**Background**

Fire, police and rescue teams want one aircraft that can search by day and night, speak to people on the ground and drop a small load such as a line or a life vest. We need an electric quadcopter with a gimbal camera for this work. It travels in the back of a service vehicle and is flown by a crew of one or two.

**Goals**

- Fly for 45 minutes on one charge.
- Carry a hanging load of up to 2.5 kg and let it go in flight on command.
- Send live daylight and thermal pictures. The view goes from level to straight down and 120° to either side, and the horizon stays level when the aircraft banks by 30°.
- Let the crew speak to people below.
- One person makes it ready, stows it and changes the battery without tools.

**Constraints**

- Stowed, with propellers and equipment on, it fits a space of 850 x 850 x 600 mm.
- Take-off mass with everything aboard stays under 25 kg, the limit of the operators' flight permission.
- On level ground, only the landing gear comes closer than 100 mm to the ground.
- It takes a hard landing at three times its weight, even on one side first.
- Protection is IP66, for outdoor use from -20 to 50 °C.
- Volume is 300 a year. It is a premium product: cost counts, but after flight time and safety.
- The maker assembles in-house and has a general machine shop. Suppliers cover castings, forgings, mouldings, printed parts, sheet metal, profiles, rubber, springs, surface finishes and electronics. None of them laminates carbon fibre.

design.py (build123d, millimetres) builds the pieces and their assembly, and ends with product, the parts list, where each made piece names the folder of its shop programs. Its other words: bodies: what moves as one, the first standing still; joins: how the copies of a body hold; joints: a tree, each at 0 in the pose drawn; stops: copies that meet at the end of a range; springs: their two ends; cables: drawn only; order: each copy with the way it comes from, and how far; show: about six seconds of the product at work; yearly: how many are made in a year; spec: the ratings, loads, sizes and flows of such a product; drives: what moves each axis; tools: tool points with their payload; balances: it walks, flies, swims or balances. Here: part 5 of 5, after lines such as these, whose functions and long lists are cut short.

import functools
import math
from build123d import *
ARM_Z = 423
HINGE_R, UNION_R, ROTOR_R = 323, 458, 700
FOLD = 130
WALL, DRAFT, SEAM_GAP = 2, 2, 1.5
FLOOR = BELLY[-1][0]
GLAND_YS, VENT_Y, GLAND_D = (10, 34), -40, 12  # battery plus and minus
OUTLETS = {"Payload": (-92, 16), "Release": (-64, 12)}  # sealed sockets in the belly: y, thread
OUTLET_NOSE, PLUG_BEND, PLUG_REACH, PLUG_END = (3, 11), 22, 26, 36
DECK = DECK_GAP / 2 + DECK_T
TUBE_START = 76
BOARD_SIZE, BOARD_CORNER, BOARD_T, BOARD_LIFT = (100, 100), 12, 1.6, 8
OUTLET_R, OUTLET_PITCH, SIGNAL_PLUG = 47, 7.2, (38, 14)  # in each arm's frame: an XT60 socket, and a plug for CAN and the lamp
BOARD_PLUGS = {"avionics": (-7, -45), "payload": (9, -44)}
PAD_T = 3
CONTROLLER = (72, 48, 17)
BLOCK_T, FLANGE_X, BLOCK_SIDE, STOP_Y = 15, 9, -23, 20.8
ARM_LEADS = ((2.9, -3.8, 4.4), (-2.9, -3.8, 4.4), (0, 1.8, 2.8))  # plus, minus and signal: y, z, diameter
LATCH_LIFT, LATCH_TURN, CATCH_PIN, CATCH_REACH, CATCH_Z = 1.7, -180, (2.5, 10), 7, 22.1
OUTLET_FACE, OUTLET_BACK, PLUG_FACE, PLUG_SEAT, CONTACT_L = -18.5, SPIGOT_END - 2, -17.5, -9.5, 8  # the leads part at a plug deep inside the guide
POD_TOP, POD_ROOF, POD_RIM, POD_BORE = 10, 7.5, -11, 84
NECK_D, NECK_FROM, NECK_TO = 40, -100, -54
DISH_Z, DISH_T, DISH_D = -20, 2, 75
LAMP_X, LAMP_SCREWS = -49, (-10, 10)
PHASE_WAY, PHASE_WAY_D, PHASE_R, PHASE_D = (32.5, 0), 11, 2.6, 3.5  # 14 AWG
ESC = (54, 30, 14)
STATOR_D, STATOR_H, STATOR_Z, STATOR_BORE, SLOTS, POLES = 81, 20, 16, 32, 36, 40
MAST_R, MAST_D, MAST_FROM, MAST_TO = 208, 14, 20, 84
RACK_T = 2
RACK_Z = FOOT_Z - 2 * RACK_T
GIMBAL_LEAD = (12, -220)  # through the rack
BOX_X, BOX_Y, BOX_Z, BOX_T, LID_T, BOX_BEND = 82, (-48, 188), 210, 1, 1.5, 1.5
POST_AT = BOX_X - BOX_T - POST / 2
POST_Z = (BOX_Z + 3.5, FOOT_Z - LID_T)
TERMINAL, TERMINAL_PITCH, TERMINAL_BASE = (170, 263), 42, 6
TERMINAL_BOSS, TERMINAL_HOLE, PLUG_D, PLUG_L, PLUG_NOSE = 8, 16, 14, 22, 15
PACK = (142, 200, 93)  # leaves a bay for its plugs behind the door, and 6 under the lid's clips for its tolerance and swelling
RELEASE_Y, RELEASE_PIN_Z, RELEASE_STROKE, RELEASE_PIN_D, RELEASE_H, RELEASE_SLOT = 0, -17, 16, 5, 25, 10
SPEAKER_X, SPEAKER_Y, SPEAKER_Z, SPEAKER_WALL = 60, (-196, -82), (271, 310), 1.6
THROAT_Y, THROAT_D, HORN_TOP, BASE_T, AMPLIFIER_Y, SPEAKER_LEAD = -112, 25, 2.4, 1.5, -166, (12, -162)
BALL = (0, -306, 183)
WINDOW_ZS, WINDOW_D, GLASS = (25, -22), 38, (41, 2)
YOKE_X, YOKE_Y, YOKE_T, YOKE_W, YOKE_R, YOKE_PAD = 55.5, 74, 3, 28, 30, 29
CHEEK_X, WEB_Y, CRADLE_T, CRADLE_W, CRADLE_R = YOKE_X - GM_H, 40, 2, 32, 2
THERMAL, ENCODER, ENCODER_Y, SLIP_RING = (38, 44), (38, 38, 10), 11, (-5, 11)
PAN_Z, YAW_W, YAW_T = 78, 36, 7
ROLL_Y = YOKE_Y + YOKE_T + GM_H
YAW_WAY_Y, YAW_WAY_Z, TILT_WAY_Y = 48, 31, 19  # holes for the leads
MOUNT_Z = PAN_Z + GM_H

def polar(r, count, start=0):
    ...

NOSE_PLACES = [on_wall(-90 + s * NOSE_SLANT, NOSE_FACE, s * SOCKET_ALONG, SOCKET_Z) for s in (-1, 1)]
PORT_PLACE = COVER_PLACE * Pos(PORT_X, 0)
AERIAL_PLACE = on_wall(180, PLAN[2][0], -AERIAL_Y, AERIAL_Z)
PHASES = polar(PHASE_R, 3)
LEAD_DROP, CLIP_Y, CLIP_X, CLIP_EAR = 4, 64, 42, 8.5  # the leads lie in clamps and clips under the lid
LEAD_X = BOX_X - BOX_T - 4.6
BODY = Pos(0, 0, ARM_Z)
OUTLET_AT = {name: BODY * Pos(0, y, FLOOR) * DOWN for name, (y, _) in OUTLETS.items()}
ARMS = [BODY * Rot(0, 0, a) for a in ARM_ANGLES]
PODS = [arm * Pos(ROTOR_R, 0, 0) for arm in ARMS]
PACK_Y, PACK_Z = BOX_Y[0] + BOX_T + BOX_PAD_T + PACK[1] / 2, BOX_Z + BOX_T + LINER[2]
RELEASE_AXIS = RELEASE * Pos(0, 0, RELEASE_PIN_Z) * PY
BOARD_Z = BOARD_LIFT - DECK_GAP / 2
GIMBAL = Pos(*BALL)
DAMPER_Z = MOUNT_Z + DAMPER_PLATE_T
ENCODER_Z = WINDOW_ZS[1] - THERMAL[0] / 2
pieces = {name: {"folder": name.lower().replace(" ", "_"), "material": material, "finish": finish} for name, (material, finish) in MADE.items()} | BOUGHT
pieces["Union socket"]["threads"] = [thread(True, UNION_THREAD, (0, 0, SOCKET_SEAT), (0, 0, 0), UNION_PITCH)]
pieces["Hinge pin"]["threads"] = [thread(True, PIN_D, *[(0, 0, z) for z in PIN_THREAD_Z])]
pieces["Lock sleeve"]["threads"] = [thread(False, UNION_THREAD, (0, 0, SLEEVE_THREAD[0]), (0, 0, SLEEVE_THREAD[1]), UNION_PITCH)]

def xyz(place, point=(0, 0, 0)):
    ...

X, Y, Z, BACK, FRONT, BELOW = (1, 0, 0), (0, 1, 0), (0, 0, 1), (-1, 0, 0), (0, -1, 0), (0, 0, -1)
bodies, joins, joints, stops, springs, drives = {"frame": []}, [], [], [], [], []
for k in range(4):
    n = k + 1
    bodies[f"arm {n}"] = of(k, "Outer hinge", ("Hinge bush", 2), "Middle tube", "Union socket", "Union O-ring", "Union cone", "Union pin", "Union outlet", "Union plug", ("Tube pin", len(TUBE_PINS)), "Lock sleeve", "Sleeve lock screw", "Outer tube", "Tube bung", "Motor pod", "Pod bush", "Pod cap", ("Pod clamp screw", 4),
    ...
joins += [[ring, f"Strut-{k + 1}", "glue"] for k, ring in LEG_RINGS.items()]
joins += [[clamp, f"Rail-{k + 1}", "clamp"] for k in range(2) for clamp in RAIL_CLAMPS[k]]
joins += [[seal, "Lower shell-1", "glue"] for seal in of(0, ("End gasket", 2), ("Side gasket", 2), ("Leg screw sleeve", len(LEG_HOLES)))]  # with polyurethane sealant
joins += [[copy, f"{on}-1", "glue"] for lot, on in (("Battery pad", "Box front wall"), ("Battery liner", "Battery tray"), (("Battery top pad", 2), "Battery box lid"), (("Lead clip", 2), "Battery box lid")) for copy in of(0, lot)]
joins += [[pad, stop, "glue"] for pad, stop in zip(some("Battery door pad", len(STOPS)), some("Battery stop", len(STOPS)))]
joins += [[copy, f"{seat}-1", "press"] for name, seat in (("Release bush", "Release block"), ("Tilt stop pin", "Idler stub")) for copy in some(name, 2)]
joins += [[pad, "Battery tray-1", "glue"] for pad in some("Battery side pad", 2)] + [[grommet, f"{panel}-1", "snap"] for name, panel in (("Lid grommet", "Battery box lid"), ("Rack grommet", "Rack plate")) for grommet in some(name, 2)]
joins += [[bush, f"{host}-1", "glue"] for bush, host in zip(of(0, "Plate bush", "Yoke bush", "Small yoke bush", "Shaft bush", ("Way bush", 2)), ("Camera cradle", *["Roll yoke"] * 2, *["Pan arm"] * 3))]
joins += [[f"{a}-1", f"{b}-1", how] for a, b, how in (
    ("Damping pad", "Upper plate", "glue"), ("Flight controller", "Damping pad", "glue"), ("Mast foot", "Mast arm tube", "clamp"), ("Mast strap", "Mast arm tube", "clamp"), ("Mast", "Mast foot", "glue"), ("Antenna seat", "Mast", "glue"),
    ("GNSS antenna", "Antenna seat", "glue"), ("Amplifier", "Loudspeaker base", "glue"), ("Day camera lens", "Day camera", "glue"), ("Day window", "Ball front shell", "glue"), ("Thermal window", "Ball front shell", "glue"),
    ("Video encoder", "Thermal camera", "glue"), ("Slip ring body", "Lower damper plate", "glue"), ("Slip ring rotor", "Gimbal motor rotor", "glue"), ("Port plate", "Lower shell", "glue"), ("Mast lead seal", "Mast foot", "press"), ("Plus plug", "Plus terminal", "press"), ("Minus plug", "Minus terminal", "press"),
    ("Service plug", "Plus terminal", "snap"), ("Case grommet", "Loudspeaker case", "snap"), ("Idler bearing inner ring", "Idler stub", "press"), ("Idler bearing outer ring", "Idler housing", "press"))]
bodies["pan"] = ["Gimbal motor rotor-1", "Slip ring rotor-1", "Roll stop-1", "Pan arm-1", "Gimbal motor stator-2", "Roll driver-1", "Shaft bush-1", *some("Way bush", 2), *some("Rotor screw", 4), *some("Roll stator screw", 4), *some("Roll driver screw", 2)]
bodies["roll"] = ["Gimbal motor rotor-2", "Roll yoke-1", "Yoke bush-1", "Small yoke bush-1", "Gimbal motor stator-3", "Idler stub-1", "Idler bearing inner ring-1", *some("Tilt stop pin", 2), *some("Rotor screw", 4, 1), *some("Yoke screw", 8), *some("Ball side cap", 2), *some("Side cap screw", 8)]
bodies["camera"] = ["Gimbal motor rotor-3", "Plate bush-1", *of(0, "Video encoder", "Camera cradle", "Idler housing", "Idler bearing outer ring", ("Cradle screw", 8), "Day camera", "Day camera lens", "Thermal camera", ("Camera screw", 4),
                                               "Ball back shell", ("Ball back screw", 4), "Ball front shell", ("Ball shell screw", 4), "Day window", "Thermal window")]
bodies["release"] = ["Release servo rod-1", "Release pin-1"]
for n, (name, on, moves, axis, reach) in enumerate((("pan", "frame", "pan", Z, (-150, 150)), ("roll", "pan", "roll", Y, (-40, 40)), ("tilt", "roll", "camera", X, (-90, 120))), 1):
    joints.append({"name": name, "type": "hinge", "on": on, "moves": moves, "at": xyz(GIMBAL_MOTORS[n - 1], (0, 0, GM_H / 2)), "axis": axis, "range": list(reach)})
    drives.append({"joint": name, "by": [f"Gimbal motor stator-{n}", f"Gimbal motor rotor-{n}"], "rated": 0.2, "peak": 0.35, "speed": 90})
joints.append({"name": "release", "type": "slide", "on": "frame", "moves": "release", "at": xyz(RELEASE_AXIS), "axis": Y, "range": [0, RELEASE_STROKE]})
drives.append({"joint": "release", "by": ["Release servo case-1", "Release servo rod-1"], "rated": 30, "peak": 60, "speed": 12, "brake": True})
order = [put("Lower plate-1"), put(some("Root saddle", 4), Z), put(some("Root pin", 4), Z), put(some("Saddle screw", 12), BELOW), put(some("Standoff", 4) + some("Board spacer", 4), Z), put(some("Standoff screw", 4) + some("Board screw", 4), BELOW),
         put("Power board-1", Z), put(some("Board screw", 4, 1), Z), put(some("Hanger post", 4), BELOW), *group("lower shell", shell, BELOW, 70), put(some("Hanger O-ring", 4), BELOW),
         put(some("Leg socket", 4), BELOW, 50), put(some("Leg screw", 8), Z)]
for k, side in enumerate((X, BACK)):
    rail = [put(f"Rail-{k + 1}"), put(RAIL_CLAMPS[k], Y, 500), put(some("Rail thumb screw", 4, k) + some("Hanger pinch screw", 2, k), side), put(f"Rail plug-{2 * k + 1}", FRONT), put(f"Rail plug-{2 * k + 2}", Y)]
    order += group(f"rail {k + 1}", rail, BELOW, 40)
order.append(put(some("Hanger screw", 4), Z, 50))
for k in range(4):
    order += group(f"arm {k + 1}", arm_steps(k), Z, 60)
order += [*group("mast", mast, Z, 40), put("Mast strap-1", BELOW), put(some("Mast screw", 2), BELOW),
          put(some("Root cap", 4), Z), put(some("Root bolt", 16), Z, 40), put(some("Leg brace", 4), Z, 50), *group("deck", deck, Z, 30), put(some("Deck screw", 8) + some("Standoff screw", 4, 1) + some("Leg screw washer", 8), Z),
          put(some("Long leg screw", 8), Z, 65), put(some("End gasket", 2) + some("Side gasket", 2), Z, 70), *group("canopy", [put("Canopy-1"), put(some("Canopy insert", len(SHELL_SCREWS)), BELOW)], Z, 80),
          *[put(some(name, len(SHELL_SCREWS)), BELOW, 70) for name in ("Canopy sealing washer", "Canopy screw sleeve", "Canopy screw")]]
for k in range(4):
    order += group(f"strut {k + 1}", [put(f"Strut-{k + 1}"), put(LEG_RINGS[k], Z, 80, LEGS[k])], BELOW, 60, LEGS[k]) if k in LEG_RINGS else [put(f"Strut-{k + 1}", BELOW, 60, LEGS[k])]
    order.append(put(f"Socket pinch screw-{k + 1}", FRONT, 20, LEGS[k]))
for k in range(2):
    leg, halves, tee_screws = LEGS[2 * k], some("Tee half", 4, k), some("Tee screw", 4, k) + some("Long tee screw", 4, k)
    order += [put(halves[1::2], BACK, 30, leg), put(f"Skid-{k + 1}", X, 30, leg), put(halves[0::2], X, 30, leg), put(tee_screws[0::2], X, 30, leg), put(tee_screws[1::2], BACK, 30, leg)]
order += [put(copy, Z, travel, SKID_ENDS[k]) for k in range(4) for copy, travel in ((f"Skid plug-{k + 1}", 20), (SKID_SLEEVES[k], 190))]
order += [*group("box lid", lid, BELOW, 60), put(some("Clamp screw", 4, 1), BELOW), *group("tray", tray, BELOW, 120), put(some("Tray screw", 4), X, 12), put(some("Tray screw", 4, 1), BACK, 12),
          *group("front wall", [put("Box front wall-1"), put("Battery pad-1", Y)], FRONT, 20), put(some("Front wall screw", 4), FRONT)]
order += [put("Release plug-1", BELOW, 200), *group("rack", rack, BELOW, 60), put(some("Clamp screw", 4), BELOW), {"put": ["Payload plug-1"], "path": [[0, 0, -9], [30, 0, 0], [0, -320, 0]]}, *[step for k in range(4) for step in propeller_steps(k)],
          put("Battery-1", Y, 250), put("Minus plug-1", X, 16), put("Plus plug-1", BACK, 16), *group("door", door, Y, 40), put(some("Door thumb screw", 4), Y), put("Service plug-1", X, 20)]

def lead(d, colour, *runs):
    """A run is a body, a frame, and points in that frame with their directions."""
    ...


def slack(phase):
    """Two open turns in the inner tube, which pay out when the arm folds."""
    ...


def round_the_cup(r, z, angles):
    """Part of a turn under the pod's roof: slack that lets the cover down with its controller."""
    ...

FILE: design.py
def arm_leads(k):
    arm, pod, outer, board = ARMS[k], PODS[k], f"arm {k + 1}", BOARD_Z + BOARD_T
    esc_end, esc_top = ESC[0] / 2, DISH_Z + DISH_T + ESC[2]
    outlets = [[((OUTLET_R + 15, s * OUTLET_PITCH / 2, board + 4.3), X)] for s in (1, -1)]
    plug = [((*SIGNAL_PLUG, board + 4.3), Z), ((50, 13, 3), (1, -0.15, 0.1)), ((TUBE_START, 9, 5), (1, -0.15, 0.15))]
    leads = []
    for (y, z, d), colour, phase, start, (r, high) in zip(ARM_LEADS, ("red", "black", "grey"), (285, 165, 45), (*outlets, plug), ((16.5, -1.2), (21.5, -1.2), (19, 2.6))):
        inner = [*start, *slack(phase), ((HINGE_R - 70, y, z), X), ((HINGE_R - BLOCK_T / 2, y, z), X)]
        leads.append(lead(d, colour, ("frame", arm, *inner), (outer, arm, *[((x, y, z), X) for x in (HINGE_R + FLANGE_X, UNION_R + OUTLET_BACK)])))
        loop = [((-31, y - 2, high), (1, -0.6, 0.1)), *round_the_cup(r, high, (240, 290)), ((*polar(r, 1, 335)[0], esc_top), (0.4, 1, -0.7))]
        leads.append(lead(d, colour, (outer, arm, *[((x, y, z), X) for x in (UNION_R + PLUG_SEAT, ROTOR_R - 44)]), (outer, pod, *loop)))
    for (x, y), r in zip(PHASES, (19.7, 23.4, 16)):
        rise = [((PHASE_WAY[0] + x, y, z), Z) for z in (POD_ROOF - 1, STATOR_Z - 2.5)]
        leads.append(lead(PHASE_D, "black", (outer, pod, ((*polar(r, 1, 155)[0], esc_top), (0.4, 1, 0.6)), *round_the_cup(r, -1.5, (115, 60)), ((25 + x, 6 + 1.6 * y, -1.8), (1, -0.7, 0.2)), *rise)))
    return [*leads, lead(1.6, "grey", (outer, pod, ((-esc_end, 0, -12), BACK), ((-36, 0, -9), (-1, 0, 0.3)), ((LAMP_X + 5.5, 0, -7.5), BACK), ((LAMP_X, 0, -13), BELOW), ((LAMP_X, 0, -NECK_D / 2), BELOW)))]


def battery_leads(s, y, colour):
    """From the pack to its plug on side s; and from that terminal's clamp, in a black sleeve, through the clips over the pack and the gland at y to the board."""
    side, top, back = s * LEAD_X, POST_Z[1] - LEAD_DROP, PACK_Y + PACK[1] / 2
    plug = BOX_X - TERMINAL_BOSS - PLUG_L
    return [lead(6.5, colour, ("frame", Location(), ((s * 24, back, 298), Y), ((s * 26, back + 20, 280), (s * 0.2, 0, -1)), ((s * plug, *TERMINAL), (s, 0, 0)))),
            lead(6.5, "black", ("frame", Location(), ((side, TERMINAL[0] - TERMINAL_HOLE / 2, TERMINAL[1]), (0, -1, 0.3)), ((side, CLIP_Y + 50, top), FRONT), *[((s * (POST_AT - CLIP_EAR), CLIP_Y + a, top), FRONT) for a in (7, -7)],
                                *[((s * (CLIP_X + a), y, top), (-s, 0, 0)) for a in (6, -6)], ((s * 24, y, top - 0.6), (-s, 0, 0)), ((0, y, top + 24), Z), ((0, y, ARM_Z + FLOOR + 8), Z), ((0, y, ARM_Z + BOARD_Z), Z)))]


def to_the_belly(s, y, name, d, colour):
    """From the outer socket of the box on side s, down through both plates to a socket in the belly."""
    end = OUTLETS[name][0]
    return lead(d, colour, ("frame", BODY, ((s * 87, y, DECK + 7), (s, 0, 0)), ((s * 100, y, DECK - 2), BELOW), ((s * 88, y, -DECK), (-s * 0.4, 0, -1)), ((s * 66, y - 12, -36), (-s, -1, 0)),
                            ((s * 14, end, -36), (-s, -0.2, 0)), ((s * 2.5, end, FLOOR + 9), BELOW)))


def payload_lead(d, x, *points):
    """From the payload's plug, at x from its middle."""
    return lead(d, "black", ("frame", OUTLET_AT["Payload"], ((x, PLUG_REACH, PLUG_BEND), Y)), ("frame", Location(), *points))


def coax(place, *points):
    return lead(1.8, "brown", ("frame", BODY * place, ((0, 0, -9 + (place is AERIAL_PLACE)), BELOW)), ("frame", BODY, *points))


FC_Z, BOX_SOCKET_Z, FEED = DECK + PAD_T + 7, DECK + 7, (*BOARD_PLUGS["avionics"], BOARD_Z + BOARD_T + 4.3)

FC_X, FC_Y = CONTROLLER[0] / 2 - 1, CONTROLLER[1] / 2 - 1
LINK_YS, MODEM_Y, HUB_X = (-89, -47), 49, -57  # their sockets
YOKE_BACK, YOKE_SIDE = YOKE_Y + YOKE_T + 1.3, YOKE_X + YOKE_T + 1.3


def round_the_yoke(z):
    """Out of the roll driver, through the roll motor's hollow shaft and along the outside of the yoke."""
    return [("pan", GIMBAL, ((-3, ROLL_Y + YAW_T + 6, z), FRONT), ((-3.2, ROLL_Y - 2, z), FRONT)),
            ("roll", GIMBAL, ((-3.2, YOKE_BACK + 7.4, z), FRONT), ((4.2, YOKE_BACK, z), X), ((YOKE_X - YOKE_R, YOKE_BACK, z), X), ((YOKE_SIDE, YOKE_Y - YOKE_R, z), FRONT), ((YOKE_SIDE, 33, z), FRONT))]


def slip_ring_leads(x):
    """Six wires, at x from the middle: from the gimbal controller to the ring, and from the ring along the pan arm to the roll driver."""
    down = [((-3.3, MOUNT_Z + SLIP_RING[0]), (0, -1)), ((-3.3, PAN_Z + 8.8), (0, -1)), ((4.2, PAN_Z + 1.3), (1, 0)), ((25, PAN_Z + 1.3), (1, 0)), ((YAW_WAY_Y - 8, PAN_Z + 5.5), (1, 0)), ((YAW_WAY_Y, PAN_Z - 2.5), (0, -1)),
            ((YAW_WAY_Y + 0.5, PAN_Z - 9), (0.2, -1)), ((58, 59), (1, -0.5)), ((76, 44), (0.6, -1)), ((ROLL_Y, YAW_WAY_Z), (1, 0)), ((ROLL_Y + YAW_T + 6, YAW_WAY_Z), (1, 0))]
    return [lead(2.4, "black", ("frame", GIMBAL, ((x, 0, DAMPER_Z + SLIP_RING[1] + 5), BELOW), ((x, 0, MOUNT_Z + SLIP_RING[1]), BELOW))),
            lead(2.4, "black", ("pan", GIMBAL, *[((x, *point), (0, *heading)) for point, heading in down]))]


# Rails
#   44.4 V: 12S battery -> keyed socket plugs -> side terminals, the red one through its service plug with the 150 A, 58 V main fuse -> 8 AWG leads -> power board; 49 A in the hover as drawn, 80 A at rated torque, 216 A for 3 s.
#     Each XT60 socket feeds one speed controller by a pair of 12 AWG leads, which part at the union's plug and at bullet connectors in the pod.
#   12 V, 5 A: buck converter on the power board, with its own fuse; datalink and modem (0.8 A), and behind a resettable fuse the position lamps (0.3 A).
#   5 V, 3 A: buck converter on the power board, with its own fuse; flight controller, signal hub, GNSS receiver (0.8 A).
#   12 V, 8 A: payload regulator, behind its own fuse on the power board; one fused outlet each for gimbal (3.1 A at most, on two ways), amplifier (1.9 A) and release servo (0.5 A).
#   5 V, 0.5 A: video encoder; thermal camera (0.3 A).
# Loads
#   Rotor 1 to 4: sensorless, three 14 AWG phase leads with bullet connectors from the speed controller in its pod (17 A in the hover, 26 A rated, 52 A for 3 s);
#     commands and telemetry by the grey lead of the motors' own CAN bus, which stays inside body and arms; that lead also carries the lamp's 12 V.
#   Payload bus: the flight controller's second CAN port -> isolating signal hub -> payload socket (gimbal controller) and release socket (servo).
#   Payload socket, 14 ways: gimbal 12 V and return on two each, amplifier 12 V and return, CAN, audio from the datalink, and two Ethernet pairs.
#   Video: both cameras -> video encoder in the ball -> 100 Mbit/s Ethernet through the hollow shafts, slip ring, gimbal controller and payload socket -> datalink -> modem; 8 Mbit/s in all.
#   Slip ring, 12 ways of 2 A, in two leads of six wires: 12 V on two and return on two (2.6 A), and the gimbal's own CAN; Ethernet on four, and the inertial sensor's serial pair.
#   Pan motor and encoder: gimbal controller, own lead. Roll and tilt motors and encoders: the two-axis roll driver, below the slip ring; roll by its own lead, tilt by the thin lead round the yoke.
#   Inertial sensor in the day camera: its own pair, through the tilt and roll shafts and the slip ring to the gimbal controller. Cameras: video encoder, own leads. Loudspeaker driver: from the amplifier.
#   GNSS and compass: down the mast and the first arm to the flight controller. Battery voltage: divider on the power board, by the avionics lead; currents: reported by the speed controllers.
#   Service socket: USB lead to the flight controller. There is no brake, fan or stop button: the pilot disarms the motors over the datalink, and the red service plug, pulled from outside without a tool, isolates everything.
cables = [
    *[cable for k in range(4) for cable in arm_leads(k)], *battery_leads(1, GLAND_YS[0], "red"), *battery_leads(-1, GLAND_YS[1], "black"),
    lead(2.6, "grey", ("frame", BODY, (FEED, Z), ((-8, -35, DECK), Z), ((-6, -FC_Y, FC_Z), Y))),
    lead(2.2, "grey", ("frame", BODY, (Vector(FEED) + (3, 0, 0), Z), ((-3, -35, DECK - 1), Z), ((-3, LINK_YS[1], BOX_SOCKET_Z), FRONT))),
    lead(2.2, "grey", ("frame", BODY, (Vector(FEED) - (3, 0, 0), Z), ((-11, -26, 14), Y), ((-8, 27, 14), Y), ((-7, 37, DECK - 1), Z), ((-7, MODEM_Y, BOX_SOCKET_Z), Y))),
    lead(2.2, "grey", ("frame", BODY, ((3, -FC_Y, FC_Z), FRONT), ((3, LINK_YS[1], BOX_SOCKET_Z), FRONT))),
    lead(2.2, "grey", ("frame", BODY, ((4, FC_Y, FC_Z), Y), ((4, MODEM_Y, BOX_SOCKET_Z), Y))),
    lead(2.2, "grey", ("frame", BODY, ((-FC_X, 0, FC_Z), BACK), ((HUB_X, 0, BOX_SOCKET_Z), BACK))),
    lead(2.2, "grey", ("frame", BODY * PORT_PLACE, ((0, 0, -WALL - 12), BELOW)), ("frame", BODY, ((98, -20, 8), (-1, 0.2, 0.4)), ((60, -8, 13), (-1, 0.2, 0)), ((45, -4, DECK), Z), ((FC_X, -4, FC_Z), BACK))),
    lead(3, "red", ("frame", BODY, ((*BOARD_PLUGS["payload"], BOARD_Z + BOARD_T + 7), Z), ((22, -36, 12), (1, 0.7, 0)), ((42, -14, 15), (0.5, 1, 0.5)), ((47, -8, DECK), (0.1, 0.4, 1)), ((57, -4, BOX_SOCKET_Z), X))),
    *[to_the_belly(s, y, name, d, colour) for s, d, colour in ((1, 3, "red"), (-1, 2.2, "grey")) for y, name in ((-3, "Payload"), (3, "Release"))],
    lead(3, "blue", ("frame", BODY, ((9, LINK_YS[1], BOX_SOCKET_Z), Y), ((11, -36, DECK - 2), BELOW), ((6, -52, 11), FRONT), ((0, -86, -DECK), (0, -0.3, -1)), ((0, OUTLETS["Payload"][0] - 3, FLOOR + 9), BELOW))),
    lead(3, "blue", ("frame", BODY, ((27, -68, BOX_SOCKET_Z), X), ((42, -45, 42), Y), ((42, 45, 42), Y), ((27, 68, BOX_SOCKET_Z), BACK))),
    lead(2.8, "black", ("frame", ARMS[0], ((MAST_R, 0, MAST_TO + 2.5), BELOW), ((MAST_R, 0, 14), BELOW), ((MAST_R - 14, 0, 0), BACK), ((100, 0, 0), BACK), ((TUBE_START, -3, 6), (-1, -0.2, 0.2))),
         ("frame", BODY, ((47, 16, 11), FRONT), ((46, 2, DECK), Z), ((FC_X, 0, FC_Z), BACK))),
    *[coax(place, ((s * 38, -138, 4), Z), ((s * 30, -126, 29), (-s * 0.5, 1, 0.3)), ((s * 7, LINK_YS[0], BOX_SOCKET_Z), Y)) for s, place in zip((-1, 1), NOSE_PLACES)],
    coax(AERIAL_PLACE, ((-121, -14, -2), Z), ((-119, -14, 21), Z), ((-110, 2, BOX_SOCKET_Z), (0.3, 1, 0)), ((-68, 64, BOX_SOCKET_Z), (1, 0.4, 0)), ((-27, 68, BOX_SOCKET_Z), X)),
    payload_lead(4, -2, ((3, -170, 334), (0.3, -1, -0.1)), ((12, -205, 333), FRONT), *[((*GIMBAL_LEAD, z), BELOW) for z in (RACK_Z + 4, RACK_Z - 1)], ((12, -234, 303), FRONT), ((8, BALL[1] + 16, 303), FRONT)),
    payload_lead(2.6, 2, ((12, -151, 329), FRONT), ((*SPEAKER_LEAD, RACK_Z + RACK_T), BELOW), ((*SPEAKER_LEAD, SPEAKER_Z[0] + 16), BELOW)),
    lead(2.6, "black", ("frame", OUTLET_AT["Release"], ((0, 0, PLUG_END), Z)), ("frame", Location(), ((-14, -62, 216), BELOW), ((-18, -46, 200), Y), ((-21, 50, 200), Y), ((-9, 62, 199), X))),
    *[lead(1.8, colour, ("frame", Location(), ((x, AMPLIFIER_Y + 17, SPEAKER_Z[0] + 7), Y), ((x, THROAT_Y - 24.9, SPEAKER_Z[0] + 7), Y))) for x, colour in ((-2, "red"), (2, "black"))],
    lead(1.5, "black", ("frame", GIMBAL, ((21.3, 12.3, DAMPER_Z + 4.5), (7, 4, 0)), ((29, 16.7, MOUNT_Z + 0.4), BELOW), ((20.8, 12, MOUNT_Z - 4.2), (-7, -4, 0)))),
    *[cable for x in (-1.25, 1.25) for cable in slip_ring_leads(x)],
    lead(2.4, "black", ("pan", GIMBAL, ((21, ROLL_Y + YAW_T, 0), FRONT), ((21, ROLL_Y, 0), FRONT))),
    lead(1.6, "black", *round_the_yoke(-1.65), ("roll", GIMBAL, ((YOKE_SIDE + 3.4, TILT_WAY_Y + 4.5, -1), FRONT), ((YOKE_X + YOKE_T, TILT_WAY_Y - 0.5, -0.5), BACK), ((YOKE_X, TILT_WAY_Y - 0.5, -0.5), BACK))),
    lead(1.2, "black", *round_the_yoke(1.85), ("roll", GIMBAL, ((YOKE_SIDE + 1, 22, 4.7), (0.3, -1, 0.1)), ((YOKE_SIDE + 6.3, 7.5, 3.8), FRONT), ((YOKE_X + YOKE_T, 0, 2), BACK)),
         ("camera", GIMBAL, ((CHEEK_X - CRADLE_T, 0, 2), BACK), ((28, 0, 13), Z), ((20, 0, WINDOW_ZS[0]), BACK))),
    lead(2, "black", *round_the_yoke(0.2), ("roll", GIMBAL, ((YOKE_SIDE + 1, 22, 2.9), (0.3, -1, 0.1)), ((YOKE_SIDE + 6.3, 7.5, 2), FRONT), ((YOKE_X + YOKE_T, 0, 0), BACK)),
         ("camera", GIMBAL, ((CHEEK_X - CRADLE_T, 0, 0), BACK), ((26, 2, -14), BELOW), ((28, ENCODER_Y, -38), BELOW), ((ENCODER[0] / 2 - 1, ENCODER_Y, ENCODER_Z - 7), BACK))),
    *[lead(2.4, "black", ("camera", GIMBAL, ((1 - ENCODER[0] / 2, y, ENCODER_Z - 7), BACK), ((-28, y, -38), Z), ((-28, y, z - 9), Z), ((x, y, z), X))) for x, y, z in ((-20, ENCODER_Y + 4, WINDOW_ZS[0]), (-19, ENCODER_Y - 4, WINDOW_ZS[1]))]]


def spin(turns):
    return {f"rotor {k + 1}": (-1) ** k * 360 * turns for k in range(4)}


product = {
    "name": "Folding quadcopter drone with gimbal camera",
    "yearly": 300,
    "pieces": pieces, "bodies": bodies, "joins": joins, "joints": joints, "stops": stops, "springs": springs, "drives": drives, "cables": cables, "order": order,
    "balances": True,
    "tools": [{"on": "Release pin-1", "at": xyz(RELEASE_AXIS), "payload_kg": 2.5}],
    "show": [{"move": {**spin(2), "pan": -50, "tilt": 35}, "seconds": 1.2, "steady": True},
             {"move": {**spin(4), "pan": 60, "roll": 20, "tilt": 20}, "seconds": 1.2, "steady": True},
             {"move": {**spin(6), "pan": 0, "roll": 0, "tilt": 90, "release": RELEASE_STROKE}, "seconds": 1.2, "steady": True},
             {"move": {"tilt": 0, "release": 0, **{f"latch {k + 1}.slide": LATCH_LIFT for k in range(4)}}, "seconds": 0.4},
             {"move": {**{f"latch {k + 1}.turn": LATCH_TURN for k in range(4)}, **{f"blade {j + 1}": 90 * (-1) ** j for j in range(8)}}, "seconds": 0.8},
             {"move": {f"fold {k + 1}": FOLD for k in range(4)}, "seconds": 1.6}],
    # IP66 is that of body, arms, pods, pack, plugs, loudspeaker and release, unfolded; the boxes round pack and loudspeaker shed rain and drain, and the camera is splash-proof only
    "spec": {"grams": 16500, "volts": 44.4, "watts": 1900, "run_hours": 0.75, "ip": 66, "use": "outdoor", "celsius": [-20, 50], "rpm": 2500},
}
